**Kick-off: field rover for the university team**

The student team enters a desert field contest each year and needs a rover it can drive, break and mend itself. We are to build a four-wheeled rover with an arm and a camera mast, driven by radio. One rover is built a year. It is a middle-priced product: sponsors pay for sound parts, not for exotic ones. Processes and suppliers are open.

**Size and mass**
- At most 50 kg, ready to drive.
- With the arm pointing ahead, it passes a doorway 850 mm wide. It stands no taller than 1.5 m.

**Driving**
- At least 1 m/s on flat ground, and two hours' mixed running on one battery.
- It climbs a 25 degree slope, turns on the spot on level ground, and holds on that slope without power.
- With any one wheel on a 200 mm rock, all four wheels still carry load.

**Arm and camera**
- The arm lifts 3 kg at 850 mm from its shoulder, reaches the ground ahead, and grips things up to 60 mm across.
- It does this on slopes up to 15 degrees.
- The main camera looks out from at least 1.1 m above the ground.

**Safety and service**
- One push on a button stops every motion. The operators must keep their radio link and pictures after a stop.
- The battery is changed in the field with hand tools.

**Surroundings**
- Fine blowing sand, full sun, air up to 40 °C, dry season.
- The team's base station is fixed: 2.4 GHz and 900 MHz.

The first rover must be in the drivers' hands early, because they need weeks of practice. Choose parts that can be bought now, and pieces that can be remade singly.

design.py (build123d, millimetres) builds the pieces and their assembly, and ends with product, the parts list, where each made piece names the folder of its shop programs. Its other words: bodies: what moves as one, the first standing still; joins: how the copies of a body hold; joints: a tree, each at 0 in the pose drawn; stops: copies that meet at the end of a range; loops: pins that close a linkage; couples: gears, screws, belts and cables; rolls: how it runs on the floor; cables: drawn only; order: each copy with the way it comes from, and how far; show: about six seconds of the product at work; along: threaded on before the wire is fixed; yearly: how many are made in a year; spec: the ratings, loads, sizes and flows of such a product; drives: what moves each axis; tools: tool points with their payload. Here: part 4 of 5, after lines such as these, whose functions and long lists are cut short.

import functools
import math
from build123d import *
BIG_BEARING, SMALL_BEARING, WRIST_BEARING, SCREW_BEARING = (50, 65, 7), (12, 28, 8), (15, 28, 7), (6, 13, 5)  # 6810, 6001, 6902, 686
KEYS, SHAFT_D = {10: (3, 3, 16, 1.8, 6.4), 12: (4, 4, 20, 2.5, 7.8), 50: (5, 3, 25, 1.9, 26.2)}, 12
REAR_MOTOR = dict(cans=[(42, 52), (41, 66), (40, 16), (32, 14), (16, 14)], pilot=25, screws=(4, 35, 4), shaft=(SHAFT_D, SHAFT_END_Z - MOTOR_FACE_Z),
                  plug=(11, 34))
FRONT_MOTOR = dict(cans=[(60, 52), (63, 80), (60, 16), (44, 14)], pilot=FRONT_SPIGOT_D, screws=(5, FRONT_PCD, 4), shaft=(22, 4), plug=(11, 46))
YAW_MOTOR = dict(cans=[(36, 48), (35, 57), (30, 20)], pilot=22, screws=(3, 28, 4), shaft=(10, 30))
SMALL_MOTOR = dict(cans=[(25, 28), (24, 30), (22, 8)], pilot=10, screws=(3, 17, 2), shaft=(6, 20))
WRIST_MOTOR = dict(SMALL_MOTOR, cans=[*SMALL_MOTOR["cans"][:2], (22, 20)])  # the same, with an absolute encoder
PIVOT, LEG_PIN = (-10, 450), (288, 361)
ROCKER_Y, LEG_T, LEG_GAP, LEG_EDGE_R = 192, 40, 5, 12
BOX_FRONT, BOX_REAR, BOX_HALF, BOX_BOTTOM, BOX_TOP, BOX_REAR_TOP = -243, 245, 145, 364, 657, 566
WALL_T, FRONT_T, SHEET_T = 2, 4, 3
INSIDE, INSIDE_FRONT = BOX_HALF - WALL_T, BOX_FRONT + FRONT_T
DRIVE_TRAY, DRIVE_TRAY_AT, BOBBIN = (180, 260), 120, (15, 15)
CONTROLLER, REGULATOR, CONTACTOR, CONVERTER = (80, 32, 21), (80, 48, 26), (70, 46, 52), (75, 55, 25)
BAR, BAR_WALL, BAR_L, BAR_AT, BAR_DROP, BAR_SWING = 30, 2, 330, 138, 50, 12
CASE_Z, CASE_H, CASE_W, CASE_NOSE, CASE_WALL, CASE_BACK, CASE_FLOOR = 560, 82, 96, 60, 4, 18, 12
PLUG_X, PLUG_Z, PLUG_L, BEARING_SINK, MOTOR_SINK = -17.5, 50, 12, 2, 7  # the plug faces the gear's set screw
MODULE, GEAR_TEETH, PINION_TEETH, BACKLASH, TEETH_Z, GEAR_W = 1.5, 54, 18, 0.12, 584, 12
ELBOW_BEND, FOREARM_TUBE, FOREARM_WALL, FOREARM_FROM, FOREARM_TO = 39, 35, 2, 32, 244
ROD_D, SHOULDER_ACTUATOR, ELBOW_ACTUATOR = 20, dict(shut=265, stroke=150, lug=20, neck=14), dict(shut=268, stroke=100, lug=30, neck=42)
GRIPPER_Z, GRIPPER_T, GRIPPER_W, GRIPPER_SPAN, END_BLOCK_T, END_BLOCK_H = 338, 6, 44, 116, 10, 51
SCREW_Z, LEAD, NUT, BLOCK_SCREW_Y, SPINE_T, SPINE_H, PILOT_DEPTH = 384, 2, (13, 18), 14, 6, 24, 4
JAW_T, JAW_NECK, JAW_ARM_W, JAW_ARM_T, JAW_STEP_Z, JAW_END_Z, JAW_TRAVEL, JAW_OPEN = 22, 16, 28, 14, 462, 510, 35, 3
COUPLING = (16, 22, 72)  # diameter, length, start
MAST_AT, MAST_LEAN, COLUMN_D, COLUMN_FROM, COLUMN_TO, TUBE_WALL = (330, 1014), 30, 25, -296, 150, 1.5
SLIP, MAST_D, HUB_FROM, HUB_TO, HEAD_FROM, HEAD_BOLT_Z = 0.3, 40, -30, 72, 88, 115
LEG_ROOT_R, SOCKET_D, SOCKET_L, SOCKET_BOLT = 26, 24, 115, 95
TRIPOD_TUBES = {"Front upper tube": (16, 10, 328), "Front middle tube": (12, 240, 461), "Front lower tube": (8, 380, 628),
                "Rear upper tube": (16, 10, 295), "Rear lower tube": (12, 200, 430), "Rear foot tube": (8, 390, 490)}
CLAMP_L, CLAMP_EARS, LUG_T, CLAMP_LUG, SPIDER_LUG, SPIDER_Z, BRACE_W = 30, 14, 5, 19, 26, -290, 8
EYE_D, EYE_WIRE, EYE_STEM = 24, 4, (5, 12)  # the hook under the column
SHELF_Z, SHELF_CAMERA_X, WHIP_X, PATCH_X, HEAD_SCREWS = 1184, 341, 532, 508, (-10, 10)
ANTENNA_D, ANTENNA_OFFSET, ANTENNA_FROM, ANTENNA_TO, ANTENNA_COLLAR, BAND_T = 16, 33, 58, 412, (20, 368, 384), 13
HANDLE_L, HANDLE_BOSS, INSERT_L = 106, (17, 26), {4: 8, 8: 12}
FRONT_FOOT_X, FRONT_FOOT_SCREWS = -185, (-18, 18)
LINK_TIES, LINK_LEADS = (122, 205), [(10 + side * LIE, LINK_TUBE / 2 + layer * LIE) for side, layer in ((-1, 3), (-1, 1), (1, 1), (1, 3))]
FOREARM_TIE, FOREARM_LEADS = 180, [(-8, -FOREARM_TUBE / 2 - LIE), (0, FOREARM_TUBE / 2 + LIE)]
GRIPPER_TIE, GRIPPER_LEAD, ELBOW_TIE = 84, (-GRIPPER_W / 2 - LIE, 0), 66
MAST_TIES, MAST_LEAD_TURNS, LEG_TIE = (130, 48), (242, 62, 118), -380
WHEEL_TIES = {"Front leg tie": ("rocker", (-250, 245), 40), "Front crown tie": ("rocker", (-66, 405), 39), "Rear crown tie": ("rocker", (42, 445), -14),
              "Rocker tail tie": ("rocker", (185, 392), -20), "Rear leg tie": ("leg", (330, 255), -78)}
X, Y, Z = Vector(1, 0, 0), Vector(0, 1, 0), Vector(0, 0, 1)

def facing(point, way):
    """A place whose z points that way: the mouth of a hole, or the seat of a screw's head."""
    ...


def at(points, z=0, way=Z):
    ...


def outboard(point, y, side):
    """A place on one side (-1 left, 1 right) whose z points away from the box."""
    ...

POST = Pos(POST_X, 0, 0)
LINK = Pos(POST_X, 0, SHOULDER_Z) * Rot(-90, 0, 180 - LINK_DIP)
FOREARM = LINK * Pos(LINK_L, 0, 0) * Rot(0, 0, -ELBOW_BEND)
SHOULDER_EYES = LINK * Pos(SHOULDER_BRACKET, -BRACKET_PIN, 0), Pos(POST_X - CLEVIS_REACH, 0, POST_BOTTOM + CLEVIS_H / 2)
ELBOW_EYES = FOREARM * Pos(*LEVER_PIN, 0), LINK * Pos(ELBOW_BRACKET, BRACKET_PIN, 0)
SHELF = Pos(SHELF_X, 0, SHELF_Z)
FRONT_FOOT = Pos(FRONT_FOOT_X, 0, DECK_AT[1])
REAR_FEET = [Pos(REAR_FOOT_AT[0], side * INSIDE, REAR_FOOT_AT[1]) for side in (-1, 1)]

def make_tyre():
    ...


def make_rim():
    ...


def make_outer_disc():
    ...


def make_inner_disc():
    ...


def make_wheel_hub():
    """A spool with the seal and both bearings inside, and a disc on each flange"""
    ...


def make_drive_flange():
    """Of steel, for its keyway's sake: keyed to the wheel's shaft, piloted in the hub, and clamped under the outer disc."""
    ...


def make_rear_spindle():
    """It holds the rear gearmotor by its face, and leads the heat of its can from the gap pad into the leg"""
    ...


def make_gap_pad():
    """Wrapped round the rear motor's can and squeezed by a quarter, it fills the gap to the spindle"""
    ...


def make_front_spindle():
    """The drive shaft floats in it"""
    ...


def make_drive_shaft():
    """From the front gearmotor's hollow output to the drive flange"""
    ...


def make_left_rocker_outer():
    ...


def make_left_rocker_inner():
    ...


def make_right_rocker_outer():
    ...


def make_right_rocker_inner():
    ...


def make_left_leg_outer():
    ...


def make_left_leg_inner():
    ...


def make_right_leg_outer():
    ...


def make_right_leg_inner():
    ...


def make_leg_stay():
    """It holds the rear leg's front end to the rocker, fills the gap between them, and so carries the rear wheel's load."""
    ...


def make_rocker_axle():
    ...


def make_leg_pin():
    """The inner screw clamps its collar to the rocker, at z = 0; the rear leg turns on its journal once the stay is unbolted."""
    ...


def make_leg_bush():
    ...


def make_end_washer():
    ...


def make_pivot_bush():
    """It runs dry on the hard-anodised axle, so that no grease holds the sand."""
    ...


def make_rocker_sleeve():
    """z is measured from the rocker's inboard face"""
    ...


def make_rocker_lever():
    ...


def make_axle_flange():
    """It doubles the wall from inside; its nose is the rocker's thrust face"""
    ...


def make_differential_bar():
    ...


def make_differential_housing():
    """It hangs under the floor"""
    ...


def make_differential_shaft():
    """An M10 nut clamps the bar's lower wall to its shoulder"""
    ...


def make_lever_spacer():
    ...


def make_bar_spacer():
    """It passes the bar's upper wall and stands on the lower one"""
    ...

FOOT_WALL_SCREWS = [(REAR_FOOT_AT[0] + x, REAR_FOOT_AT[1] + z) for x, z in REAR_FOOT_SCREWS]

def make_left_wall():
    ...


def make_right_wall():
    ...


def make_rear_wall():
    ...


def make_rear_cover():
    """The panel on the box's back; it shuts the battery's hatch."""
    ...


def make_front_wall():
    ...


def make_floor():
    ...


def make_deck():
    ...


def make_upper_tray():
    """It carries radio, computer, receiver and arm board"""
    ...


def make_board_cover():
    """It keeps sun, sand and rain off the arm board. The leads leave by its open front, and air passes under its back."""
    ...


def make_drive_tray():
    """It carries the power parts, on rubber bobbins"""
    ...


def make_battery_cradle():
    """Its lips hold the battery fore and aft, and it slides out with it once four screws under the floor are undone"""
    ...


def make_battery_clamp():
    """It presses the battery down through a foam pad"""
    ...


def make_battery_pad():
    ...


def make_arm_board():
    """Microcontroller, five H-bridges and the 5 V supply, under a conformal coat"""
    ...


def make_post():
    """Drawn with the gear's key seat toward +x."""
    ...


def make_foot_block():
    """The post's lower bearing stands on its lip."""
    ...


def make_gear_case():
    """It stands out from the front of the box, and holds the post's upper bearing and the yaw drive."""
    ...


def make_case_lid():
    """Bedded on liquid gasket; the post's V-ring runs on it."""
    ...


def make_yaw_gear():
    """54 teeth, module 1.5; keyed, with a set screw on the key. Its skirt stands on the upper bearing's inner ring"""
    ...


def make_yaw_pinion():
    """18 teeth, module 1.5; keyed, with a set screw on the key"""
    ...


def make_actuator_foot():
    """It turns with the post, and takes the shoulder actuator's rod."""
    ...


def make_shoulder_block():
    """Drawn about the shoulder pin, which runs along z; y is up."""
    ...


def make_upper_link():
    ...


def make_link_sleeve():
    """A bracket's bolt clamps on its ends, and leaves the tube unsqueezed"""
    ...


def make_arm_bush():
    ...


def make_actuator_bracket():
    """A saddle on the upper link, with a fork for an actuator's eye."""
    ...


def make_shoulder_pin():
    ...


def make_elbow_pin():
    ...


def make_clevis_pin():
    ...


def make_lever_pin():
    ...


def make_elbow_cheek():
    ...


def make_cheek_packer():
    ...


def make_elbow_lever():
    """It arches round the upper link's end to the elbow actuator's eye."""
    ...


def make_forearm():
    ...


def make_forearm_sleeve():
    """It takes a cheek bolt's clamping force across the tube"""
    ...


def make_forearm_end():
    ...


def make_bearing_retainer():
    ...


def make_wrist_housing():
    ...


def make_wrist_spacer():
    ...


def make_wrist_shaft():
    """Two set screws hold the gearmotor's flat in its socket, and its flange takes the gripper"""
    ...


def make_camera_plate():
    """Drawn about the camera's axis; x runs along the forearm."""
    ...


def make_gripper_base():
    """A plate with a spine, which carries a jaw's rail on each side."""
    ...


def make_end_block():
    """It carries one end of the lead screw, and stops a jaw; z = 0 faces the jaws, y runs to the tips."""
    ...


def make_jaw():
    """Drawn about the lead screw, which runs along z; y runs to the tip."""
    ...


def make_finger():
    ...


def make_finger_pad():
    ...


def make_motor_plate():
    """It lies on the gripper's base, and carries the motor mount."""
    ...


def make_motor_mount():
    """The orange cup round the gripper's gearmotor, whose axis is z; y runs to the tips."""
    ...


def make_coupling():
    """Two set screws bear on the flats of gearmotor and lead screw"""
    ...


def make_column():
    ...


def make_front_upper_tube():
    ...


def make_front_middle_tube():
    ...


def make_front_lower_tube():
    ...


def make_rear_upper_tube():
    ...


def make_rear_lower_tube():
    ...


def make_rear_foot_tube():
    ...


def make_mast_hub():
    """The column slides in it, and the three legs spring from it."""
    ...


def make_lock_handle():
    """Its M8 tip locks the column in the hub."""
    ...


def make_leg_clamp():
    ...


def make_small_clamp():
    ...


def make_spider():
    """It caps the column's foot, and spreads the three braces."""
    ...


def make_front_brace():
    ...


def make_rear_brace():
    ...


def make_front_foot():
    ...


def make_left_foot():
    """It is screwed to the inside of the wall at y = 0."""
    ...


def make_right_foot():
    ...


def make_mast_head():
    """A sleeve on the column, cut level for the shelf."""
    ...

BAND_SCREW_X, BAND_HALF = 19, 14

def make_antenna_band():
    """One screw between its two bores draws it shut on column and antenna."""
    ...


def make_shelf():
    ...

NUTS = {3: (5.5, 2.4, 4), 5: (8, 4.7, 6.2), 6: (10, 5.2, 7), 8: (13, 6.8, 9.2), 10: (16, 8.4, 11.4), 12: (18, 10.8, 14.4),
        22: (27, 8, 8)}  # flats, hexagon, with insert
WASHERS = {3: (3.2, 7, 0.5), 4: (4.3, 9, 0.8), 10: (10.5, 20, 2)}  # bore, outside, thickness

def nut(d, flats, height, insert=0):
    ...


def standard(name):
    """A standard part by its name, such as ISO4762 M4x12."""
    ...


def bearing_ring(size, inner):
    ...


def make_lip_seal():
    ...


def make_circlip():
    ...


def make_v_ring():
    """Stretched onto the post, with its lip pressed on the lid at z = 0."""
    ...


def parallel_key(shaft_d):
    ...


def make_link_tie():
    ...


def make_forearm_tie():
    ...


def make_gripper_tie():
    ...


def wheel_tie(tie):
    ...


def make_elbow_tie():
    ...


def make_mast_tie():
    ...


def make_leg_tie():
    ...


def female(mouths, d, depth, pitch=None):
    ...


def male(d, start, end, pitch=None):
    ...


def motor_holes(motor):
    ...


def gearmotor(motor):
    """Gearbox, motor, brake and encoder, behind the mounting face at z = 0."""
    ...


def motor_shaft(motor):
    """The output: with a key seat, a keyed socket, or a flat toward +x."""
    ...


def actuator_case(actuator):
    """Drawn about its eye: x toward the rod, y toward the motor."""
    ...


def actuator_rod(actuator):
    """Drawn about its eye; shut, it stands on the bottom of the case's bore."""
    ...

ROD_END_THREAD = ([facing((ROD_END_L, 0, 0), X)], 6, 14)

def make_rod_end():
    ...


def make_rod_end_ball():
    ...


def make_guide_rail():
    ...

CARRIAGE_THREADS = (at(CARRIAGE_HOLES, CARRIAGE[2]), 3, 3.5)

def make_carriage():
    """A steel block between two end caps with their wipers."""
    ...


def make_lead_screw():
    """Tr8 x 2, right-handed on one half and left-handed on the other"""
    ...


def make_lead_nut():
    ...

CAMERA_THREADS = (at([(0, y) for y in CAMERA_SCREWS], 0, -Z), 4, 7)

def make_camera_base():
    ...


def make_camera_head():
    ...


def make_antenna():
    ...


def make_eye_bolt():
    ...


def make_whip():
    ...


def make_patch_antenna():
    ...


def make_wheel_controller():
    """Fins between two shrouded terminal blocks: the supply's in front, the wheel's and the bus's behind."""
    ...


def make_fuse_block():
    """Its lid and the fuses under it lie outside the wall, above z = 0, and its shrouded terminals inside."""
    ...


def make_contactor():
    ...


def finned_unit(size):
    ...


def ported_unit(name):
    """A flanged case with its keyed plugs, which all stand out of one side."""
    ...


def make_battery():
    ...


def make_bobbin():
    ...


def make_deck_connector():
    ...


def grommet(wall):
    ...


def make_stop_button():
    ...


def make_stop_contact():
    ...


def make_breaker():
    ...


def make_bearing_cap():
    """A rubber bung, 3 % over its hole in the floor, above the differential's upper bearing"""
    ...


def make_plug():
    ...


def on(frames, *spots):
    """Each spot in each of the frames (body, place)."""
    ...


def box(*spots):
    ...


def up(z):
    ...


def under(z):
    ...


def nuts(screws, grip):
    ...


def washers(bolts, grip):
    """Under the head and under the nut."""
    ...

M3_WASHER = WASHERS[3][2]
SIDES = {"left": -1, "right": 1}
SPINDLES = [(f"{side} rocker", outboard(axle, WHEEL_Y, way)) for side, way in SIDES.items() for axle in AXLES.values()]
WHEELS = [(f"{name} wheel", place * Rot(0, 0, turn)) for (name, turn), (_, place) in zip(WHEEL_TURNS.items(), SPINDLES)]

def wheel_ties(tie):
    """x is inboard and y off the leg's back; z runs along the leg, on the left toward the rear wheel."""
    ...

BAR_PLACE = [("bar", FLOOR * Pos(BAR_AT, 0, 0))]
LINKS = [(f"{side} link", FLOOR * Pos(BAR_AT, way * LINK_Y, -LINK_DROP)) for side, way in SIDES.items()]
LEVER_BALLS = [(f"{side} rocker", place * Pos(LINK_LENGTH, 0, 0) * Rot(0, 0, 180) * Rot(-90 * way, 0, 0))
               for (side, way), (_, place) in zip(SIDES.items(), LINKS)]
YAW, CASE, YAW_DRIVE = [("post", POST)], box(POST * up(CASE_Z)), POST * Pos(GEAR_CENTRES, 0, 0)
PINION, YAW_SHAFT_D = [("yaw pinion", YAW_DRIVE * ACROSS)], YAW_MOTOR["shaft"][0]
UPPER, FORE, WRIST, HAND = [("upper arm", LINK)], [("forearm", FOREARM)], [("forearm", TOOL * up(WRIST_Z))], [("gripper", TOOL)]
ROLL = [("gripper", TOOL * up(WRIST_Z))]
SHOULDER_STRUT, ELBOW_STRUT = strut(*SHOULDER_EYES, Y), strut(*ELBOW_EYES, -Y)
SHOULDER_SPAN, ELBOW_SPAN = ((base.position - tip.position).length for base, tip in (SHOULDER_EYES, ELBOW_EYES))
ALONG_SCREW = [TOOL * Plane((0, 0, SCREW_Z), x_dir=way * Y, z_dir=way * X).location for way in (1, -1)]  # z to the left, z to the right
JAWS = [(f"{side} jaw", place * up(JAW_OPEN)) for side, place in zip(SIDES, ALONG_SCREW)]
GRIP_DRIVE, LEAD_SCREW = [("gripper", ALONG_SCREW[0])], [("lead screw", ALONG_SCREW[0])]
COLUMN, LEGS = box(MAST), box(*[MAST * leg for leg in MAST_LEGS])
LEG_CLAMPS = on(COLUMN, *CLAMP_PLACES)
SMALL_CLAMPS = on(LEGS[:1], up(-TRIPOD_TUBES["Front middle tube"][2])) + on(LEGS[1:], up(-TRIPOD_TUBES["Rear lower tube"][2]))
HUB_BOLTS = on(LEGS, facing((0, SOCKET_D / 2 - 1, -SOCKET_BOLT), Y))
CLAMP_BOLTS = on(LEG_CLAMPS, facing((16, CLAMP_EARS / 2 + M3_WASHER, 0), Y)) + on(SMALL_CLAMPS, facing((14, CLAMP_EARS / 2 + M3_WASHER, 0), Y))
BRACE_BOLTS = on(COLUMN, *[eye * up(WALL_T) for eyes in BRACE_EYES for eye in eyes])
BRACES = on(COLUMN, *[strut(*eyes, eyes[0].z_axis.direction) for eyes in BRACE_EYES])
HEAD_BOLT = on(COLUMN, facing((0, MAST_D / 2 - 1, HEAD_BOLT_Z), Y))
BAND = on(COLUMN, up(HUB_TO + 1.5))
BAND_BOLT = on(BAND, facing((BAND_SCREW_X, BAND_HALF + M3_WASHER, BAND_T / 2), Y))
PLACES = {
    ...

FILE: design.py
    "Coupling screw": on(LEAD_SCREW, *[facing((0, SMALL_MOTOR["shaft"][0] / 2 - 0.5 + 5, COUPLING[2] + z), Y) for z in (5, COUPLING[1] - 5)]),

    "Mast hub": COLUMN,
    "Column": on(COLUMN, up(COLUMN_FROM)),
    "Hub insert": on(COLUMN, facing((HANDLE_BOSS[1], 0, 0), X)),
    "Lock handle": on(COLUMN, facing((COLUMN_D / 2, 0, 0), X)),
    **{name: on(LEGS[:1] if name.startswith("Front") else LEGS[1:], up(-bottom)) for name, (_, _, bottom) in TRIPOD_TUBES.items()},
    "Hub bolt": HUB_BOLTS,
    "Hub nut": nuts(HUB_BOLTS, SOCKET_D - 2),
    "Leg clamp": LEG_CLAMPS,
    "Small clamp": SMALL_CLAMPS,
    "Clamp bolt": CLAMP_BOLTS,
    "Clamp washer": washers(CLAMP_BOLTS, CLAMP_EARS),
    "Clamp nut": nuts(CLAMP_BOLTS, CLAMP_EARS + 2 * M3_WASHER),
    "Spider": on(COLUMN, up(SPIDER_Z)),
    "Eye bolt": on(COLUMN, under(SPIDER_Z - 10)),
    "Eye nut": on(COLUMN, up(COLUMN_FROM)),
    "Front brace": BRACES[:1],
    "Rear brace": BRACES[1:],
    "Brace bolt": BRACE_BOLTS,
    "Brace nut": nuts(BRACE_BOLTS, WALL_T + LUG_T),
    "Front foot": box(FRONT_FOOT),
    "Front foot washer": on(box(FRONT_FOOT), *at([(0, y) for y in FRONT_FOOT_SCREWS], 5)),
    "Front foot screw": on(box(FRONT_FOOT), *at([(0, y) for y in FRONT_FOOT_SCREWS], 5 + WASHERS[4][2])),
    "Left foot": box(REAR_FEET[0]),
    "Right foot": box(REAR_FEET[1]),
    "Foot insert": box(*[outboard(point, INSIDE, way) for way in (-1, 1) for point in FOOT_WALL_SCREWS]),
    "Foot screw": box(*[outboard(point, BOX_HALF, way) for way in (-1, 1) for point in FOOT_WALL_SCREWS]),
    "Antenna band": BAND,
    "Band bolt": BAND_BOLT,
    "Band washer": washers(BAND_BOLT, 2 * BAND_HALF),
    "Band nut": nuts(BAND_BOLT, 2 * (BAND_HALF + M3_WASHER)),
    "Antenna": on(COLUMN, Pos(ANTENNA_OFFSET, 0, ANTENNA_FROM)),
    "Mast head": box(SHELF),
    "Head bolt": HEAD_BOLT,
    "Head nut": nuts(HEAD_BOLT, MAST_D - 2),
    "Head insert": on(box(SHELF), *at([(x, 0) for x in HEAD_SCREWS])),
    "Shelf": box(SHELF),
    "Shelf screw": on(box(SHELF), *at([(x, 0) for x in HEAD_SCREWS], SHEET_T)),
    "Whip": box(Pos(WHIP_X, 0, SHELF_Z + SHEET_T)),
    "Whip nut": box(Pos(WHIP_X, 0, 0) * under(SHELF_Z)),
    "Patch antenna": box(Pos(PATCH_X, 0, SHELF_Z + SHEET_T)),

    "Link tie": on(UPPER, *[Plane.YZ.offset(x).location for x in LINK_TIES]),
    "Forearm tie": on(FORE, Plane.YZ.offset(FOREARM_TIE).location),
    "Elbow tie": on(FORE, Plane.YZ.offset(ELBOW_TIE).location),
    "Gripper tie": on(HAND, up(GRIPPER_Z - SHEET_T / 2) * Plane.YZ.offset(GRIPPER_TIE).location),
    **{tie: wheel_ties(tie) for tie in WHEEL_TIES},
    "Mast tie": on(COLUMN, *[up(z) for z in MAST_TIES]),
    "Leg tie": on(LEGS[1:2], up(LEG_TIE)) + on(LEGS[2:], up(LEG_TIE) * Rot(0, 0, 180)),
}
TIES = {"Link tie": "Upper link", "Elbow tie": "Elbow cheek", "Forearm tie": "Forearm", "Gripper tie": "Motor plate", "Mast tie": "Mast head, Mast hub",
        "Leg tie": "Rear lower tube", **{tie: f"Left {leg} inner, Right {leg} inner" for tie, (leg, *_) in WHEEL_TIES.items()}}

# ---------------------------------------------------------------- what each piece is
BLACK, GREY, BRIGHT, STEEL, BRONZE = "#23261f paint", "#4c4d44 paint", "#c9c6bd paint", "stainless steel", "bronze"
MADE = {
    ("aluminium 5052-H32", GREY): ["Left wall", "Right wall", "Rear wall", "Front wall", "Floor", "Rear cover"],
    ("aluminium 5052-H32", "aluminium"): ["Deck", "Upper tray", "Drive tray", "Battery cradle", "Battery clamp", "Shelf", "Case lid",
                                          "Camera plate", "Motor plate"],
    ("aluminium 6061-T6", GREY): ["Gear case"],
    ("aluminium 6061-T6", BLACK): [
        "Left rocker outer", "Left rocker inner", "Right rocker outer", "Right rocker inner", "Left leg outer", "Left leg inner", "Right leg outer",
        "Right leg inner",
        "Rocker lever", "Post", "Foot block", "Actuator foot", "Shoulder block", "Upper link", "Forearm", "Forearm end", "Elbow cheek",
        "Cheek packer", "Gripper base", "End block", "Column", *TRIPOD_TUBES, "Front brace", "Rear brace"],
    ("aluminium 6061-T6", "black anodised"): ["Front spindle", "Rear spindle"],
    ("aluminium 6061-T6", BRIGHT): ["Outer disc", "Inner disc", "Rim"],
    ("aluminium 6061-T6", "aluminium"): [
        "Axle flange", "Axle washer", "Leg washer", "Rocker sleeve", "Wheel hub", "Differential housing", "Differential bar", "Link sleeve",
        "Forearm sleeve",
        "Actuator bracket", "Elbow lever", "Wrist housing", "Wrist spacer", "Bearing retainer", "Jaw", "Finger", "Coupling"],
    ("aluminium 7075-T6", "aluminium"): ["Yaw gear", "Bar spacer", "Lever spacer", "Wrist shaft"],
    ("aluminium 7075-T6", "black anodised"): ["Rocker axle", "Leg pin"],
    ("aluminium 7075-T6", BLACK): ["Lock handle"],
    ("alloy steel 42CrMo4", "zinc steel"): ["Drive flange"],
    ("stainless steel 304", STEEL): ["Leg stay"],
    ("stainless steel 303", STEEL): ["Drive shaft", "Differential shaft", "Yaw pinion", "Shoulder pin", "Elbow pin", "Clevis pin", "Lever pin"],
    ("phosphor bronze", BRONZE): ["Arm bush"],
    ("acetal (POM)", "black plastic"): ["Pivot bush", "Leg bush"],
    ("foam", "#33312a rubber"): ["Tyre", "Battery pad"],
    ("rubber NR", "black rubber"): ["Finger pad"],
    ("ASA", "#1d1f1b plastic"): ["Mast hub", "Leg clamp", "Small clamp", "Spider", "Front foot", "Left foot", "Right foot", "Mast head"],
    ("ASA", "#c4c4c0 plastic"): ["Antenna band"],
    ("ASA", "white plastic"): ["Board cover"],
    ("ASA", "#e2532a plastic"): ["Motor mount"],
    ("FR4", "green plastic"): ["Arm board"],
}
FOLDERS = {"Axle washer": "end_washer", "Leg washer": "end_washer"}

# Nuts have nylon inserts or are jam nuts; every other screw and set screw goes in with medium threadlocker
STANDARD = {
    "ISO4762 M3x8": ["Board screw", "Wrist gearmotor screw", "Gripper gearmotor screw", "Rail screw", "Jaw screw"],
    "ISO4762 M3x10": ["Yaw gearmotor screw"],
    "ISO4762 M3x12": ["Brace bolt"], "ISO4762 M3x20": ["Clamp bolt"], "ISO4762 M3x30": ["Hub bolt"], "ISO4762 M3x35": ["Band bolt"],
    "ISO4762 M3x45": ["Head bolt"],
    "ISO4762 M4x12": ["Rear gearmotor screw", "Finger screw"], "ISO4762 M4x80": ["Wrist screw"],
    "ISO4762 M5x40": ["Sleeve screw", "Rear spindle screw"], "ISO4762 M5x55": ["Front spindle screw", "Bracket bolt"], "ISO4762 M5x60": ["Cheek bolt"],
    "ISO4762 M6x16": ["Arm screw"], "ISO4762 M6x30": ["Lever bolt"], "ISO4762 M6x55": ["Bar bolt", "Leg stay bolt"],
    "ISO4762 M6x70": ["Post bolt"],
    "ISO7380 M4x8": ["Drive tray screw", "Power unit screw", "Tray unit screw", "Wall screw", "Camera screw", "Cover screw", "Board cover screw",
                     "Fuse block screw"],
    "ISO7380 M4x10": ["Lid screw", "Mount screw", "Foot screw", "Shelf screw"], "ISO7380 M4x12": ["Gripper screw", "Right block screw", "Front foot screw"],
    "ISO7380 M4x16": ["Left block screw"],
    "ISO7380 M5x10": ["Axle flange screw", "Differential screw", "Battery screw"], "ISO7380 M5x12": ["Inner disc screw"], "ISO7380 M5x16": ["Wheel screw"],
    "ISO7380 M6x8": ["Blanking screw"], "ISO7380 M6x10": ["Elbow lever screw"],
    "ISO7380 M8x16": ["Axle screw", "Leg pin screw"], "ISO10642 M4x10": ["Camera plate screw"],
    "ISO4026 M4x5": ["Coupling screw", "Wrist set screw", "Pinion set screw"], "ISO4026 M6x6": ["Axle set screw", "Gear screw"],
    "ISO10511 M3": ["Hub nut", "Clamp nut", "Brace nut", "Band nut", "Head nut"], "ISO10511 M5": ["Bracket nut", "Cheek nut", "Eye nut"],
    "ISO10511 M6": ["Bar nut", "Lever nut", "Post nut", "Leg stay nut"], "ISO10511 M10": ["Differential nut"], "ISO7089 M10": ["Differential washer"],
    "ISO4035 M6": ["Link lock nut", "Whip nut"], "ISO4035 M12x1.5": ["Connector nut"], "ROD M6x60": ["Link stud"],
    "ISO2338 4x12": ["Rocker dowel", "Leg dowel"],
    "DIN6799 6": ["Clevis clip"], "DIN6799 9": ["Differential clip", "Arm pin clip"], "DIN6799 12": ["Wrist clip"],
    "ISO7089 M3": ["Clamp washer", "Band washer", "Gripper gearmotor washer"], "ISO7089 M4": ["Front foot washer"],
    "CLINCH M4": ["Bobbin nut", "Drive tray nut", "Upper tray nut", "Deck nut", "Cover nut", "Fuse block nut"], "CLINCH M5": ["Battery nut"],
    "JACK 5.5x2.1": ["Charge socket"], "ISO4035 M8x1": ["Charge socket nut"],
    "INSERT M4x8": ["Mount insert", "Foot insert", "Head insert"], "INSERT M8x12": ["Hub insert"], "STANDOFF M3x10": ["Standoff"],
}
STANDARD_OF = {piece: name for name, pieces in STANDARD.items() for piece in pieces}
BLACK_SCREWS = ["Axle screw", "Leg pin screw", "Wall screw", "Foot screw", "Cheek bolt", "Post bolt", "Rear spindle screw", "Hub bolt", "Clamp bolt",
                "Brace bolt", "Head bolt", "Cover screw"]
FINISHES = {**{piece: "blackened steel" for piece in BLACK_SCREWS}, **{piece: "brass" for piece in STANDARD_OF if piece.endswith("insert")}}


def unit(name, finish, material, grams, **more):
    return {"bought": name, "finish": finish, "material": material, "grams": grams, **more}


def drive_unit(piece, name, motor, finish, grams, output_grams):
    return {piece: unit(name, finish, "steel", grams, threads=female(*motor_holes(motor))), f"{piece} output": unit(name, STEEL, "steel", output_grams)}


def actuator_unit(piece, actuator, sensor, grams):
    name = f"linear actuator 24 V 2.5 A, 750 N, 15 mm/s, {actuator['stroke']} stroke, self-locking, with {sensor} and limit switches"
    return {piece: unit(name, "aluminium", "aluminium", grams), f"{piece} rod": unit(name, STEEL, "aluminium", round(0.6 * actuator["stroke"]))}


def rings(piece, name, **more):
    return {f"{piece} {side}": {"bought": name, **more} for side in ("inner", "outer")}


THIN_BEARING = dict(name="ball bearing 6810-2RS C3, 50 x 65 x 7", finish=STEEL, material="bearing steel", grams=26)
CAMERA, ROD_END = "fixed ball camera, USB 5 V 2.5 W", "rod end ISO 12240-4 K, M6 female"
TWIN_SCREW = "twin lead screw Tr8x2, right and left hand, with machined ends and nuts"
BRAKED = "with spring-applied brake {} N m 24 V 6 W, encoder, winding thermistor and keyed plug"
ABSOLUTE = "with multi-turn absolute encoder (SSI, no battery)"
BOUGHT = {
    **drive_unit("Front gearmotor", f"planetary gear motor 60 mm, 24 V 170 W, 40:1, hollow output, {BRAKED.format(0.4)}", FRONT_MOTOR, "black paint", 1510, 50),
    **drive_unit("Rear gearmotor", f"planetary gear motor 42 mm, 24 V 160 W, 61:1, {BRAKED.format(0.25)}", REAR_MOTOR, STEEL, 850, 40),
    **drive_unit("Yaw gearmotor", f"planetary gear motor 36 mm, 24 V 10 W, 515:1, {ABSOLUTE}", YAW_MOTOR, "black paint", 435, 20),
    **drive_unit("Wrist gearmotor", f"planetary gear motor 25 mm, 24 V 5 W, 616:1, {ABSOLUTE}", WRIST_MOTOR, STEEL, 145, 8),
    **drive_unit("Gripper gearmotor", "planetary gear motor 25 mm, 24 V 5 W, 51:1, with encoder", SMALL_MOTOR, "black paint", 120, 8),
    **actuator_unit("Shoulder actuator", SHOULDER_ACTUATOR, "Hall encoder", 740), **actuator_unit("Elbow actuator", ELBOW_ACTUATOR, "potentiometer", 720),
    "Gap pad": unit("thermal gap pad 1 mm, 3 W/mK", "#8d94a0 rubber", "silicone", 14),
    **rings("Wheel bearing", **THIN_BEARING), **rings("Post bearing", **THIN_BEARING),
    **rings("Differential bearing", "ball bearing 6001-2RS, 12 x 28 x 8", finish=STEEL, material="bearing steel"),
    **rings("Wrist bearing", "ball bearing 6902-2RS, 15 x 28 x 7", finish=STEEL, material="bearing steel"),
    **rings("Screw bearing", "ball bearing 686-2RS, 6 x 13 x 5", finish=STEEL, material="bearing steel"),
    "Lip seal": unit("shaft seal DIN 3760 55x70x8", "black rubber", "rubber NBR", 18),
    "Circlip": unit("circlip DIN 471 50x2", "blackened steel", "spring steel", 10, flexible=True),
    **{key: unit("parallel key DIN 6885 A 4x4x20", STEEL, "steel", 2.4) for key in ("Wheel key", "Socket key")},
    "Yaw key": unit("parallel key DIN 6885 A 3x3x16", STEEL, "steel", 1),
    "Gear key": unit("parallel key DIN 6885-3 A 5x3x25", STEEL, "steel", 3),
    "V-ring": unit("V-ring seal V-50A", "black rubber", "rubber NBR", 4),
    "Bearing cap": unit("rubber bung for a 25 hole", "black rubber", "rubber EPDM", 2),
    "Eye bolt": unit("eye bolt M5, 16 eye", "blackened steel", "steel", 10, threads=male(EYE_STEM[0], 0, -EYE_STEM[1])),
    **{tie: unit("cable tie 3.6 x 300", "#8f8d84 plastic" if tie == "Elbow tie" else "black plastic", "PA6", 1, flexible=True) for tie in TIES},
    "Rod end": unit(ROD_END, STEEL, "steel", 22, threads=female(*ROD_END_THREAD)), "Rod end ball": unit(ROD_END, STEEL, "steel", 5),
    "Forearm grommet": unit("rubber grommet 14 x 9, for 2 mm", "black rubber", "rubber EPDM", 1),
    "Wall grommet": unit("rubber grommet 14 x 9, for 4 mm", "black rubber", "rubber EPDM", 1),
    "Bobbin": unit("rubber bobbin 15x15, M4 male and female", "black rubber", "rubber NR", 7, threads=male(4, 0, -6) + female([up(BOBBIN[1])], 4, 7)),
    "Guide rail": unit("linear guide rail MGNR12, stainless, cut to length", STEEL, "stainless steel 420", 75),
    "Carriage": unit("linear guide carriage MGN12H, stainless, with wipers", STEEL, "stainless steel 420", 54, threads=female(*CARRIAGE_THREADS)),
    "Lead screw": unit(TWIN_SCREW, STEEL, "stainless steel", 48), "Lead nut": unit(TWIN_SCREW, "brass", "brass", 12),
    "Camera": unit(CAMERA, "black plastic", "ABS", 130, threads=female(*CAMERA_THREADS)), "Camera head": unit(CAMERA, "black plastic", "ABS", 60),
    "Antenna": unit("omnidirectional antenna 2.4 GHz 8 dBi", "#efe9dc plastic", "glass fibre", 110),
    "Whip": unit("whip antenna 900 MHz, M6 bulkhead", "black plastic", "ABS", 15, threads=male(6, 0, -9)),
    "Patch antenna": unit("satellite patch antenna, self-adhesive", "black plastic", "ABS", 15),
    "Case plug": unit("screw plug DIN 908 M16x1.5", STEEL, "steel", 16, threads=male(16, 0, -PLUG_L)),
    "Battery": unit("battery LiFePO4 25.6 V 15 Ah 100 A, with protection board, thermistor, fused 3 A charge way and keyed plug", "#24467a plastic", "ABS", 3300),
    "Breaker": unit("master switch and circuit breaker 80 A 48 V, M22 panel bush", "black plastic", "PA6", 90, threads=male(22, 0, 12, 1.5)),
    "Breaker nut": unit("panel nut M22x1.5", STEEL, "brass", 10, threads=female([up(5)], 22, 5, 1.5)),
    "Stop button": unit("emergency stop button 22 mm, latching", "red plastic", "PA6", 30, threads=male(22, 0, -14, 1.5)),
    "Stop contact": unit("contact block 24 V 6 A, normally closed, with lock ring", "black plastic", "PA6", 30, threads=female([Pos()], 22, 14, 1.5)),
    "Contactor": unit("sealed contactor 100 A, coil 24 V 2 W, with stud boots", "black plastic", "PA6", 190),
    "Fuse block": unit("sealed blade fuse panel 100 A, 6 + 2 ways on two buses, with return bus and snap lid", "black plastic", "PA6", 170),
    "Wheel controller": unit("potted motor controller 24 V 25 A, CAN, with encoder and thermistor inputs and brake output", "aluminium", "aluminium", 55),
    "Shunt regulator": unit("potted shunt regulator 31 V, with braking resistor 4 ohm 50 W", "aluminium", "aluminium", 110),
    "Converter": unit("DC converter 24 V to 12 V 6 A, short-circuit proof", "aluminium", "aluminium", 130),
    "Computer": unit("fanless computer 12 V 15 W, with CAN port", "dark grey paint", "aluminium", 400),
    "Radio": unit("radio 2.4 GHz and 900 MHz, 12 V 8 W", "black plastic", "ASA", 220),
    "Satellite receiver": unit("satellite receiver with inertial unit, USB 5 V 1 W", "black plastic", "ABS", 30),
    "Deck connector": unit("keyed panel socket M12x1.5, two 16 A and seven signal ways, with its plug", "nickel", "brass", 22, threads=male(12, 0, -14)),
}


def placed(piece, shape=None):
    return [place * (shape or standard(STANDARD_OF[piece])) for _, place in PLACES[piece]]


if __name__ == "__main__":
    assembly = Compound(children=[
        *placed("Left wall", make_left_wall()),  # Left wall
        *placed("Right wall", make_right_wall()),  # Right wall
        *placed("Rear wall", make_rear_wall()),  # Rear wall
        *placed("Cover nut"),  # Cover nut
        *placed("Rear cover", make_rear_cover()),  # Rear cover
        *placed("Cover screw"),  # Cover screw
        *placed("Front wall", make_front_wall()),  # Front wall
        *placed("Wall grommet", grommet(FRONT_T)),  # Wall grommet
        *placed("Floor", make_floor()),  # Floor
        *placed("Bobbin nut"),  # Bobbin nut
        *placed("Axle flange", make_axle_flange()),  # Axle flange
        *placed("Axle flange screw"),  # Axle flange screw
        *placed("Axle set screw"),  # Axle set screw
        *placed("Rocker axle", make_rocker_axle()),  # Rocker axle
        *placed("Axle washer", make_end_washer()),  # Axle washer
        *placed("Axle screw"),  # Axle screw
        *placed("Left rocker outer", make_left_rocker_outer()),  # Left rocker outer
        *placed("Left rocker inner", make_left_rocker_inner()),  # Left rocker inner
        *placed("Right rocker outer", make_right_rocker_outer()),  # Right rocker outer
        *placed("Right rocker inner", make_right_rocker_inner()),  # Right rocker inner
        *placed("Left leg outer", make_left_leg_outer()),  # Left leg outer
        *placed("Left leg inner", make_left_leg_inner()),  # Left leg inner
        *placed("Right leg outer", make_right_leg_outer()),  # Right leg outer
        *placed("Right leg inner", make_right_leg_inner()),  # Right leg inner
        *placed("Rocker dowel"),  # Rocker dowel
        *placed("Leg dowel"),  # Leg dowel
        *placed("Rocker lever", make_rocker_lever()),  # Rocker lever
        *placed("Rocker sleeve", make_rocker_sleeve()),  # Rocker sleeve
        *placed("Pivot bush", make_pivot_bush()),  # Pivot bush
        *placed("Sleeve screw"),  # Sleeve screw
        *placed("Leg pin", make_leg_pin()),  # Leg pin
        *placed("Leg bush", make_leg_bush()),  # Leg bush
        *placed("Leg stay", make_leg_stay()),  # Leg stay
        *placed("Leg stay bolt"),  # Leg stay bolt
        *placed("Leg stay nut"),  # Leg stay nut
        *placed("Leg washer", make_end_washer()),  # Leg washer
        *placed("Leg pin screw"),  # Leg pin screw
        *placed("Front spindle", make_front_spindle()),  # Front spindle
        *placed("Front gearmotor", gearmotor(FRONT_MOTOR)),  # Front gearmotor
        *placed("Front gearmotor output", motor_shaft(FRONT_MOTOR)),  # Front gearmotor output
        *placed("Front spindle screw"),  # Front spindle screw
        *placed("Drive shaft", make_drive_shaft()),  # Drive shaft
        *placed("Socket key", parallel_key(SHAFT_D)),  # Socket key
        *placed("Rear spindle", make_rear_spindle()),  # Rear spindle
        *placed("Rear gearmotor", gearmotor(REAR_MOTOR)),  # Rear gearmotor
        *placed("Gap pad", make_gap_pad()),  # Gap pad
        *placed("Rear gearmotor output", motor_shaft(REAR_MOTOR)),  # Rear gearmotor output
        *placed("Rear gearmotor screw"),  # Rear gearmotor screw
        *placed("Rear spindle screw"),  # Rear spindle screw
        *placed("Wheel key", parallel_key(SHAFT_D)),  # Wheel key
        *placed("Wheel hub", make_wheel_hub()),  # Wheel hub
        *placed("Wheel bearing inner", bearing_ring(BIG_BEARING, True)),  # Wheel bearing inner
        *placed("Wheel bearing outer", bearing_ring(BIG_BEARING, False)),  # Wheel bearing outer
        *placed("Lip seal", make_lip_seal()),  # Lip seal
        *placed("Circlip", make_circlip()),  # Circlip
        *placed("Inner disc", make_inner_disc()),  # Inner disc
        *placed("Inner disc screw"),  # Inner disc screw
        *placed("Drive flange", make_drive_flange()),  # Drive flange
        *placed("Outer disc", make_outer_disc()),  # Outer disc
        *placed("Rim", make_rim()),  # Rim
        *placed("Tyre", make_tyre()),  # Tyre
        *placed("Wheel screw"),  # Wheel screw
        *placed("Differential housing", make_differential_housing()),  # Differential housing
        *placed("Differential screw"),  # Differential screw
        *placed("Bearing cap", make_bearing_cap()),  # Bearing cap
        *placed("Differential bearing outer", bearing_ring(SMALL_BEARING, False)),  # Differential bearing outer
        *placed("Differential bearing inner", bearing_ring(SMALL_BEARING, True)),  # Differential bearing inner
        *placed("Differential shaft", make_differential_shaft()),  # Differential shaft
        *placed("Differential clip"),  # Differential clip
        *placed("Differential bar", make_differential_bar()),  # Differential bar
        *placed("Differential washer"),  # Differential washer
        *placed("Differential nut"),  # Differential nut
        *placed("Rod end", make_rod_end()),  # Rod end
        *placed("Rod end ball", make_rod_end_ball()),  # Rod end ball
        *placed("Link stud"),  # Link stud
        *placed("Link lock nut"),  # Link lock nut
        *placed("Bar spacer", make_bar_spacer()),  # Bar spacer
        *placed("Lever spacer", make_lever_spacer()),  # Lever spacer
        *placed("Bar bolt"),  # Bar bolt
        *placed("Bar nut"),  # Bar nut
        *placed("Lever bolt"),  # Lever bolt
        *placed("Lever nut"),  # Lever nut
        *placed("Bobbin", make_bobbin()),  # Bobbin
        *placed("Drive tray", make_drive_tray()),  # Drive tray
        *placed("Drive tray nut"),  # Drive tray nut
        *placed("Drive tray screw"),  # Drive tray screw
        *placed("Wheel controller", make_wheel_controller()),  # Wheel controller
        *placed("Shunt regulator", finned_unit(REGULATOR)),  # Shunt regulator
        *placed("Contactor", make_contactor()),  # Contactor
        *placed("Converter", finned_unit(CONVERTER)),  # Converter
        *placed("Radio", ported_unit("Radio")),  # Radio
        *placed("Computer", ported_unit("Computer")),  # Computer
        *placed("Satellite receiver", ported_unit("Satellite receiver")),  # Satellite receiver
        *placed("Power unit screw"),  # Power unit screw
        *placed("Tray unit screw"),  # Tray unit screw
        *placed("Battery cradle", make_battery_cradle()),  # Battery cradle
        *placed("Battery", make_battery()),  # Battery
        *placed("Battery pad", make_battery_pad()),  # Battery pad
        *placed("Battery clamp", make_battery_clamp()),  # Battery clamp
        *placed("Battery nut"),  # Battery nut
        *placed("Battery screw"),  # Battery screw
        *placed("Upper tray", make_upper_tray()),  # Upper tray
        *placed("Upper tray nut"),  # Upper tray nut
        *placed("Standoff"),  # Standoff
        *placed("Arm board", make_arm_board()),  # Arm board
        *placed("Board screw"),  # Board screw
        *placed("Board cover", make_board_cover()),  # Board cover
        *placed("Board cover screw"),  # Board cover screw
        *placed("Deck", make_deck()),  # Deck
        *placed("Deck nut"),  # Deck nut
        *placed("Deck connector", make_deck_connector()),  # Deck connector
        *placed("Connector nut"),  # Connector nut
        *placed("Wall screw"),  # Wall screw
        *placed("Stop button", make_stop_button()),  # Stop button
        *placed("Stop contact", make_stop_contact()),  # Stop contact
        *placed("Breaker", make_breaker()),  # Breaker
        *placed("Breaker nut", nut(22, NUTS[22][0], 5)),  # Breaker nut
        *placed("Fuse block", make_fuse_block()),  # Fuse block
        *placed("Fuse block nut"),  # Fuse block nut
        *placed("Fuse block screw"),  # Fuse block screw
        *placed("Charge socket"),  # Charge socket
        *placed("Charge socket nut"),  # Charge socket nut
        *placed("Post", make_post()),  # Post
        *placed("Post bearing inner", bearing_ring(BIG_BEARING, True)),  # Post bearing inner
        *placed("Post bearing outer", bearing_ring(BIG_BEARING, False)),  # Post bearing outer
        *placed("Foot block", make_foot_block()),  # Foot block
        *placed("Gear case", make_gear_case()),  # Gear case
        *placed("Arm screw"),  # Arm screw
        *placed("Yaw gearmotor", gearmotor(YAW_MOTOR)),  # Yaw gearmotor
        *placed("Yaw gearmotor output", motor_shaft(YAW_MOTOR)),  # Yaw gearmotor output
        *placed("Yaw key", parallel_key(YAW_SHAFT_D)),  # Yaw key
        *placed("Yaw gearmotor screw"),  # Yaw gearmotor screw
        *placed("Yaw pinion", make_yaw_pinion()),  # Yaw pinion
        *placed("Pinion set screw"),  # Pinion set screw
        *placed("Yaw gear", make_yaw_gear()),  # Yaw gear
        *placed("Gear key", parallel_key(BIG_BEARING[0])),  # Gear key
        *placed("Gear screw"),  # Gear screw
        *placed("Case plug", make_plug()),  # Case plug
        *placed("Blanking screw"),  # Blanking screw
        *placed("Case lid", make_case_lid()),  # Case lid
        *placed("V-ring", make_v_ring()),  # V-ring
        *placed("Lid screw"),  # Lid screw
        *placed("Actuator foot", make_actuator_foot()),  # Actuator foot
        *placed("Shoulder block", make_shoulder_block()),  # Shoulder block
        *placed("Post bolt"),  # Post bolt
        *placed("Post nut"),  # Post nut
        *placed("Upper link", make_upper_link()),  # Upper link
        *placed("Arm bush", make_arm_bush()),  # Arm bush
        *placed("Actuator bracket", make_actuator_bracket()),  # Actuator bracket
        *placed("Link sleeve", make_link_sleeve()),  # Link sleeve
        *placed("Bracket bolt"),  # Bracket bolt
        *placed("Bracket nut"),  # Bracket nut
        *placed("Shoulder pin", make_shoulder_pin()),  # Shoulder pin
        *placed("Elbow pin", make_elbow_pin()),  # Elbow pin
        *placed("Arm pin clip"),  # Arm pin clip
        *placed("Clevis pin", make_clevis_pin()),  # Clevis pin
        *placed("Lever pin", make_lever_pin()),  # Lever pin
        *placed("Clevis clip"),  # Clevis clip
        *placed("Shoulder actuator", actuator_case(SHOULDER_ACTUATOR)),  # Shoulder actuator
        *placed("Shoulder actuator rod", actuator_rod(SHOULDER_ACTUATOR)),  # Shoulder actuator rod
        *placed("Elbow actuator", actuator_case(ELBOW_ACTUATOR)),  # Elbow actuator
        *placed("Elbow actuator rod", actuator_rod(ELBOW_ACTUATOR)),  # Elbow actuator rod
        *placed("Forearm", make_forearm()),  # Forearm
        *placed("Forearm end", make_forearm_end()),  # Forearm end
        *placed("Cheek packer", make_cheek_packer()),  # Cheek packer
        *placed("Elbow cheek", make_elbow_cheek()),  # Elbow cheek
        *placed("Elbow lever", make_elbow_lever()),  # Elbow lever
        *placed("Elbow lever screw"),  # Elbow lever screw
        *placed("Forearm sleeve", make_forearm_sleeve()),  # Forearm sleeve
        *placed("Forearm grommet", grommet(FOREARM_WALL)),  # Forearm grommet
        *placed("Cheek bolt"),  # Cheek bolt
        *placed("Cheek nut"),  # Cheek nut
        *placed("Wrist housing", make_wrist_housing()),  # Wrist housing
        *placed("Wrist gearmotor", gearmotor(WRIST_MOTOR)),  # Wrist gearmotor
        *placed("Wrist gearmotor output", motor_shaft(WRIST_MOTOR)),  # Wrist gearmotor output
        *placed("Wrist gearmotor screw"),  # Wrist gearmotor screw
        *placed("Wrist shaft", make_wrist_shaft()),  # Wrist shaft
        *placed("Wrist bearing inner", bearing_ring(WRIST_BEARING, True)),  # Wrist bearing inner
        *placed("Wrist bearing outer", bearing_ring(WRIST_BEARING, False)),  # Wrist bearing outer
        *placed("Wrist spacer", make_wrist_spacer()),  # Wrist spacer
        *placed("Wrist clip"),  # Wrist clip
        *placed("Wrist set screw"),  # Wrist set screw
        *placed("Bearing retainer", make_bearing_retainer()),  # Bearing retainer
        *placed("Wrist screw"),  # Wrist screw
        *placed("Camera plate", make_camera_plate()),  # Camera plate
        *placed("Camera plate screw"),  # Camera plate screw
        *placed("Camera", make_camera_base()),  # Camera
        *placed("Camera head", make_camera_head()),  # Camera head
        *placed("Camera screw"),  # Camera screw
        *placed("Gripper base", make_gripper_base()),  # Gripper base
        *placed("Gripper screw"),  # Gripper screw
        *placed("End block", make_end_block()),  # End block
        *placed("Left block screw"),  # Left block screw
        *placed("Right block screw"),  # Right block screw
        *placed("Screw bearing outer", bearing_ring(SCREW_BEARING, False)),  # Screw bearing outer
        *placed("Screw bearing inner", bearing_ring(SCREW_BEARING, True)),  # Screw bearing inner
        *placed("Guide rail", make_guide_rail()),  # Guide rail
        *placed("Rail screw"),  # Rail screw
        *placed("Carriage", make_carriage()),  # Carriage
        *placed("Lead screw", make_lead_screw()),  # Lead screw
        *placed("Lead nut", make_lead_nut()),  # Lead nut
        *placed("Jaw", make_jaw()),  # Jaw
        *placed("Jaw screw"),  # Jaw screw
        *placed("Finger", make_finger()),  # Finger
        *placed("Finger screw"),  # Finger screw
        *placed("Finger pad", make_finger_pad()),  # Finger pad
        *placed("Motor plate", make_motor_plate()),  # Motor plate
        *placed("Motor mount", make_motor_mount()),  # Motor mount
        *placed("Mount insert"),  # Mount insert
        *placed("Mount screw"),  # Mount screw
        *placed("Gripper gearmotor", gearmotor(SMALL_MOTOR)),  # Gripper gearmotor
        *placed("Gripper gearmotor output", motor_shaft(SMALL_MOTOR)),  # Gripper gearmotor output
        *placed("Gripper gearmotor washer"),  # Gripper gearmotor washer
        *placed("Gripper gearmotor screw"),  # Gripper gearmotor screw
        *placed("Coupling", make_coupling()),  # Coupling
        *placed("Coupling screw"),  # Coupling screw
        *placed("Mast hub", make_mast_hub()),  # Mast hub
        *placed("Column", make_column()),  # Column
        *placed("Hub insert"),  # Hub insert
        *placed("Lock handle", make_lock_handle()),  # Lock handle
        *placed("Front upper tube", make_front_upper_tube()),  # Front upper tube
        *placed("Front middle tube", make_front_middle_tube()),  # Front middle tube
        *placed("Front lower tube", make_front_lower_tube()),  # Front lower tube
        *placed("Rear upper tube", make_rear_upper_tube()),  # Rear upper tube
        *placed("Rear lower tube", make_rear_lower_tube()),  # Rear lower tube
        *placed("Rear foot tube", make_rear_foot_tube()),  # Rear foot tube
        *placed("Hub bolt"),  # Hub bolt
        *placed("Hub nut"),  # Hub nut
        *placed("Leg clamp", make_leg_clamp()),  # Leg clamp
        *placed("Small clamp", make_small_clamp()),  # Small clamp
        *placed("Clamp bolt"),  # Clamp bolt
        *placed("Clamp washer"),  # Clamp washer
        *placed("Clamp nut"),  # Clamp nut
        *placed("Spider", make_spider()),  # Spider
        *placed("Eye bolt", make_eye_bolt()),  # Eye bolt
        *placed("Eye nut"),  # Eye nut
        *placed("Front brace", make_front_brace()),  # Front brace
        *placed("Rear brace", make_rear_brace()),  # Rear brace
        *placed("Brace bolt"),  # Brace bolt
        *placed("Brace nut"),  # Brace nut
        *placed("Front foot", make_front_foot()),  # Front foot
        *placed("Front foot washer"),  # Front foot washer
        *placed("Front foot screw"),  # Front foot screw
        *placed("Left foot", make_left_foot()),  # Left foot
        *placed("Right foot", make_right_foot()),  # Right foot
        *placed("Foot insert"),  # Foot insert
        *placed("Foot screw"),  # Foot screw
        *placed("Antenna band", make_antenna_band()),  # Antenna band
        *placed("Band bolt"),  # Band bolt
        *placed("Band washer"),  # Band washer
        *placed("Band nut"),  # Band nut
        *placed("Antenna", make_antenna()),  # Antenna
        *placed("Mast head", make_mast_head()),  # Mast head
        *placed("Head bolt"),  # Head bolt
        *placed("Head nut"),  # Head nut
        *placed("Head insert"),  # Head insert
        *placed("Shelf", make_shelf()),  # Shelf
        *placed("Shelf screw"),  # Shelf screw
        *placed("Whip", make_whip()),  # Whip
        *placed("Whip nut"),  # Whip nut
        *placed("Patch antenna", make_patch_antenna()),  # Patch antenna
        *placed("Link tie", make_link_tie()),  # Link tie
        *placed("Elbow tie", make_elbow_tie()),  # Elbow tie
        *placed("Forearm tie", make_forearm_tie()),  # Forearm tie
        *placed("Gripper tie", make_gripper_tie()),  # Gripper tie
        *placed("Mast tie", make_mast_tie()),  # Mast tie
        *placed("Leg tie", make_leg_tie()),  # Leg tie
        *placed("Front leg tie", wheel_tie("Front leg tie")),  # Front leg tie
        *placed("Front crown tie", wheel_tie("Front crown tie")),  # Front crown tie
        *placed("Rear crown tie", wheel_tie("Rear crown tie")),  # Rear crown tie
        *placed("Rocker tail tie", wheel_tie("Rocker tail tie")),  # Rocker tail tie
        *placed("Rear leg tie", wheel_tie("Rear leg tie")),  # Rear leg tie
    ])


# ---------------------------------------------------------------- joins
def names(piece, pick=None):
    """The copies of a piece: all, those on the bodies that start with a word, or those with these numbers."""
    copies = list(enumerate(PLACES[piece], 1))
    return [f"{piece}-{n}" for n, (body, _) in copies if pick is None or (body.startswith(pick) if isinstance(pick, str) else n in pick)]


def place_of(copy):
    piece, _, n = copy.rpartition("-")
    return PLACES[piece][int(n) - 1]


def joined(piece, others, how):
    """Each copy of the piece with the nearest copy of the others on its body."""
    pairs = []
    for copy in names(piece):
        body, place = place_of(copy)
        near = [c for other in others.split(", ") for c in names(other) if place_of(c)[0] == body]
        pairs.append([copy, min(near, key=lambda c: (place_of(c)[1].position - place.position).length), how])
    return pairs


JOINS = [pair for join in [
    ("Left wall", "Floor", "weld"), ("Right wall", "Floor", "weld"), ("Rear wall", "Floor", "weld"), ("Front wall", "Floor", "weld"),  # TIG seams
    ("Left wall", "Front wall", "weld"), ("Right wall", "Front wall", "weld"), ("Left wall", "Rear wall", "weld"), ("Right wall", "Rear wall", "weld"),
    ("Outer disc", "Rim", "weld"), ("Forearm end", "Forearm", "weld"),
    ("Left rocker outer", "Left rocker inner", "glue"), ("Right rocker outer", "Right rocker inner", "glue"),  # epoxy on the rims, screws through the bosses
    ("Left leg outer", "Left leg inner", "glue"), ("Right leg outer", "Right leg inner", "glue"),
    ("Rocker dowel", "Left rocker inner, Right rocker inner", "press"), ("Leg dowel", "Left leg inner, Right leg inner", "press"),
    ("Tyre", "Rim", "glue"), ("Finger pad", "Finger", "glue"), ("Battery pad", "Battery clamp", "glue"), ("Patch antenna", "Shelf", "glue"),
    ("Pivot bush", "Rocker sleeve", "press"), ("Arm bush", "Upper link", "press"), ("Camera head", "Camera", "press"),
    ("Lead nut", "Jaw", "glue"),  # retaining compound
    ("Gap pad", "Rear gearmotor", "glue"), ("V-ring", "Post", "press"), ("Bearing cap", "Floor", "press"),
    ("Wall grommet", "Front wall", "snap"), ("Forearm grommet", "Forearm", "snap"), *[(tie, wrapped, "tie") for tie, wrapped in TIES.items()],
    ("Wheel bearing outer", "Wheel hub", "press"),  # with retaining compound, into the warmed hub
    ("Lip seal", "Wheel hub", "press"), ("Differential bearing outer", "Differential housing", "press"),
    ("Post bearing inner", "Post", "press"), ("Post bearing outer", "Foot block, Gear case", "press"), ("Screw bearing outer", "End block", "press"),
    # These inner rings are pushed on by hand, without interference; shoulders and clips hold them
    ("Wheel bearing inner", "Front spindle, Rear spindle", "press"), ("Differential bearing inner", "Differential shaft", "press"),
    ("Wrist bearing inner", "Wrist shaft", "press"), ("Screw bearing inner", "Lead screw", "press"),
    ("Circlip", "Front spindle, Rear spindle", "snap"), ("Differential clip", "Differential shaft", "snap"), ("Wrist clip", "Wrist shaft", "snap"),
    ("Arm pin clip", "Shoulder pin, Elbow pin", "snap"), ("Clevis clip", "Clevis pin, Lever pin", "snap"),
    ("Standoff", "Upper tray", "press"), ("Upper tray nut", "Upper tray", "press"), ("Drive tray nut", "Drive tray", "press"), ("Deck nut", "Deck", "press"),
    ("Bobbin nut", "Floor", "press"), ("Battery nut", "Battery clamp", "press"), ("Cover nut", "Rear wall", "press"),
    ("Fuse block nut", "Right wall", "press"),
    # The knurled inserts are melted in with an iron
    ("Mount insert", "Motor mount", "press"), ("Hub insert", "Mast hub", "press"), ("Foot insert", "Left foot, Right foot", "press"),
    ("Head insert", "Mast head", "press"),
    ("Front upper tube", "Leg clamp", "clamp"), ("Front middle tube", "Small clamp", "clamp"), ("Front lower tube", "Small clamp", "clamp"),
    ("Rear upper tube", "Leg clamp", "clamp"), ("Rear lower tube", "Leg clamp", "clamp"), ("Rear lower tube", "Small clamp", "clamp"),
    ("Rear foot tube", "Small clamp", "clamp"), ("Antenna band", "Column", "clamp"), ("Antenna band", "Antenna", "clamp"),
    ("Spider", "Column", "glue"), ("Front lower tube", "Front foot", "glue"), ("Rear foot tube", "Left foot, Right foot", "glue"),
] for pair in joined(*join)] + [["Front middle tube-1", "Leg clamp-1", "clamp"]]
JOINS += [[bush, f"{side} leg {shell}-1", "press"]
          for bush, (shell, side) in zip(names("Leg bush"), [(shell, side) for shell in ("outer", "inner") for side in ("Left", "Right")])]


# ---------------------------------------------------------------- joints
def joint(name, kind, base, place, axis=Z, moves=None, **more):
    """A joint at a place, about or along one of that place's axes."""
    return {"name": name, "type": kind, "on": base, "moves": moves or name, "at": list(place.position), "axis": way_of(place, axis), **more}


def way_of(place, way):
    return [round(v, 6) for v in (place * Pos(way)).position - place.position]


def swing(pivot, eyes, actuator):
    """The angles through which an actuator turns its joint, from as drawn to shut and to fully out."""
    a, b = ((eye.position - pivot.position).length for eye in eyes)
    spans = ((eyes[0].position - eyes[1].position).length, actuator["shut"], actuator["shut"] + actuator["stroke"])
    now, *ends = (math.degrees(math.acos((a * a + b * b - c * c) / (2 * a * b))) for c in spans)
    return [math.trunc(10 * (angle - now)) / 10 for angle in ends]


def stroke(actuator, span):
    return [actuator["shut"] - span, actuator["shut"] + actuator["stroke"] - span]


JAW_TURNS = [360 * travel / LEAD for travel in (-JAW_OPEN, JAW_TRAVEL - JAW_OPEN)]
JOINTS = [
    joint("differential", "hinge", "box", BAR_PLACE[0][1], moves="bar", range=[-BAR_SWING, BAR_SWING]),
    *[joint(f"{side} rocker", "hinge", "box", outboard(PIVOT, ROCKER_Y, way), way * Z, range=[-22, 22]) for side, way in SIDES.items()],
    *[joint(body, "ball", "bar", place, X, range=[-13, 13]) for body, place in LINKS],
    *[joint(wheel, "hinge", rocker, place, -SIDES[wheel.split()[0]] * Z) for (wheel, _), (rocker, place) in zip(WHEELS, SPINDLES)],
    joint("yaw", "hinge", "box", POST * up(CASE_Z), moves="post", range=[-90, 90]),
    joint("yaw pinion", "hinge", "box", YAW_DRIVE * up(TEETH_Z)),
    joint("shoulder", "hinge", "post", LINK, moves="upper arm", range=swing(LINK, SHOULDER_EYES, SHOULDER_ACTUATOR)),
    joint("shoulder actuator", "hinge", "upper arm", SHOULDER_STRUT),
    joint("shoulder stroke", "slide", "shoulder actuator", SHOULDER_STRUT, X, "shoulder rod", range=stroke(SHOULDER_ACTUATOR, SHOULDER_SPAN)),
    joint("elbow", "hinge", "upper arm", FOREARM, -Z, "forearm", range=swing(FOREARM, ELBOW_EYES, ELBOW_ACTUATOR)),
    joint("elbow actuator", "hinge", "forearm", ELBOW_STRUT),
    joint("elbow stroke", "slide", "elbow actuator", ELBOW_STRUT, X, "elbow rod", range=stroke(ELBOW_ACTUATOR, ELBOW_SPAN)),
    joint("wrist roll", "hinge", "forearm", ROLL[0][1], moves="gripper", range=[-180, 180]),
    joint("grip", "hinge", "gripper", ALONG_SCREW[0], moves="lead screw", range=JAW_TURNS),
    *[joint(body, "slide", "gripper", place, range=[-JAW_OPEN, JAW_TRAVEL - JAW_OPEN]) for body, place in JAWS],
]
LOOPS = [
    *[{"between": [link, rocker], "type": "ball", "at": list(place.position), "axis": [0, 1, 0]} for (link, _), (rocker, place) in zip(LINKS, LEVER_BALLS)],
    {"between": ["shoulder rod", "post"], "at": list(SHOULDER_EYES[1].position), "axis": [0, 1, 0]},
    {"between": ["elbow rod", "upper arm"], "at": list(ELBOW_EYES[1].position), "axis": [0, 1, 0]},
]
COUPLES = [
    {"follows": "yaw pinion", "drive": "yaw", "ratio": -GEAR_TEETH / PINION_TEETH, "between": ["Yaw pinion-1", "Yaw gear-1"]},
    {"follows": "left jaw", "drive": "grip", "ratio": LEAD / 360, "between": ["Lead nut-1", "Lead screw-1"], "unit": True, "left": True},
    {"follows": "right jaw", "drive": "grip", "ratio": LEAD / 360, "between": ["Lead nut-2", "Lead screw-1"], "unit": True},
]


def drive(name, motor, n, rated, peak, speed, output="output", **more):
    return {"joint": name, "by": [f"{motor}-{n}", f"{motor} {output}-{n}"], "rated": rated, "peak": peak, "speed": speed, **more}


# Peaks are what the drivers' current limits allow; speeds are without load
DRIVES = [
    # Without current the four brakes hold 62 N m, or 500 N at the tyres: more than the rover weighs
    *[drive(f"{side} front wheel", "Front gearmotor", n, 12, 20, 720, brake=True) for n, side in enumerate(SIDES, 1)],
    *[drive(f"{side} rear wheel", "Rear gearmotor", n, 10, 16, 720, brake=True) for n, side in enumerate(SIDES, 1)],
    drive("yaw", "Yaw gearmotor", 1, 13, 20, 20),
    drive("shoulder", "Shoulder actuator", 1, 110, 128, 5, "rod"),  # 750 N on 147 mm, its least lever
    drive("elbow", "Elbow actuator", 1, 32, 37, 12, "rod"),  # 750 N on 43 mm
    drive("wrist roll", "Wrist gearmotor", 1, 2, 3, 60),
    drive("grip", "Gripper gearmotor", 1, 0.18, 0.24, 1100),  # 58 N and 77 N at the pads, with a dry and dusty screw (friction 0.3)
]

# ---------------------------------------------------------------- order of assembly
def put(piece, pick=None, way=Z, travel=None, along=None, also=(), **more):
    """A step for each way that the copies come from: an axis of the copy itself, or of the place along."""
    size = STANDARD_OF.get(piece, "")
    travel = travel or (float(size.split("x")[1]) + 4 if "x" in size else 16)
    steps = {}
    for copy in names(piece, pick):
        steps.setdefault(tuple(way_of(along or place_of(copy)[1], way)), []).append(copy)
    return [{"put": copies + [f"{other}-{c.rpartition('-')[2]}" for c in copies for other in also], "from": list(way), "travel": travel, **more}
            for way, copies in steps.items()]


def put_bearing(piece, pick, way, travel):
    return [step for n in pick for step in put(f"{piece} outer", [n], way, travel, also=[f"{piece} inner"])]


def group(name, steps, way, travel, along=Pos()):
    """Built aside, then put in as one."""
    return [{"group": name, "steps": [step for some in steps for step in some]}, {"put": [f"@{name}"], "from": way_of(along, way), "travel": travel}]


def bolted(name):
    """Washers, bolts and nuts, each from its own side."""
    count = len(PLACES[f"{name} washer"])
    return [*put(f"{name} washer", range(1, count, 2), Z, 6), *put(f"{name} bolt"), *put(f"{name} washer", range(2, count + 1, 2), -Z, 8), *put(f"{name} nut")]


def wheel_steps(n):
    wheel, place = WHEELS[n - 1]
    return [
        *group(f"{wheel} hub", [put("Wheel hub", [n]), put_bearing("Wheel bearing", [2 * n - 1], -Z, 40), put_bearing("Wheel bearing", [2 * n], Z, 40),
                                put("Lip seal", [n], -Z, 30), put("Inner disc", [n], -Z), put("Inner disc screw", wheel)], Z, 130, place),
        *put("Circlip", [n], Z, 40), *put("Drive flange", [n], Z, 30),
        *group(f"{wheel} drum", [put("Rim", [n]), put("Outer disc", [n]), put("Tyre", [n], Z, 130)], Z, 130, place), *put("Wheel screw", wheel)]
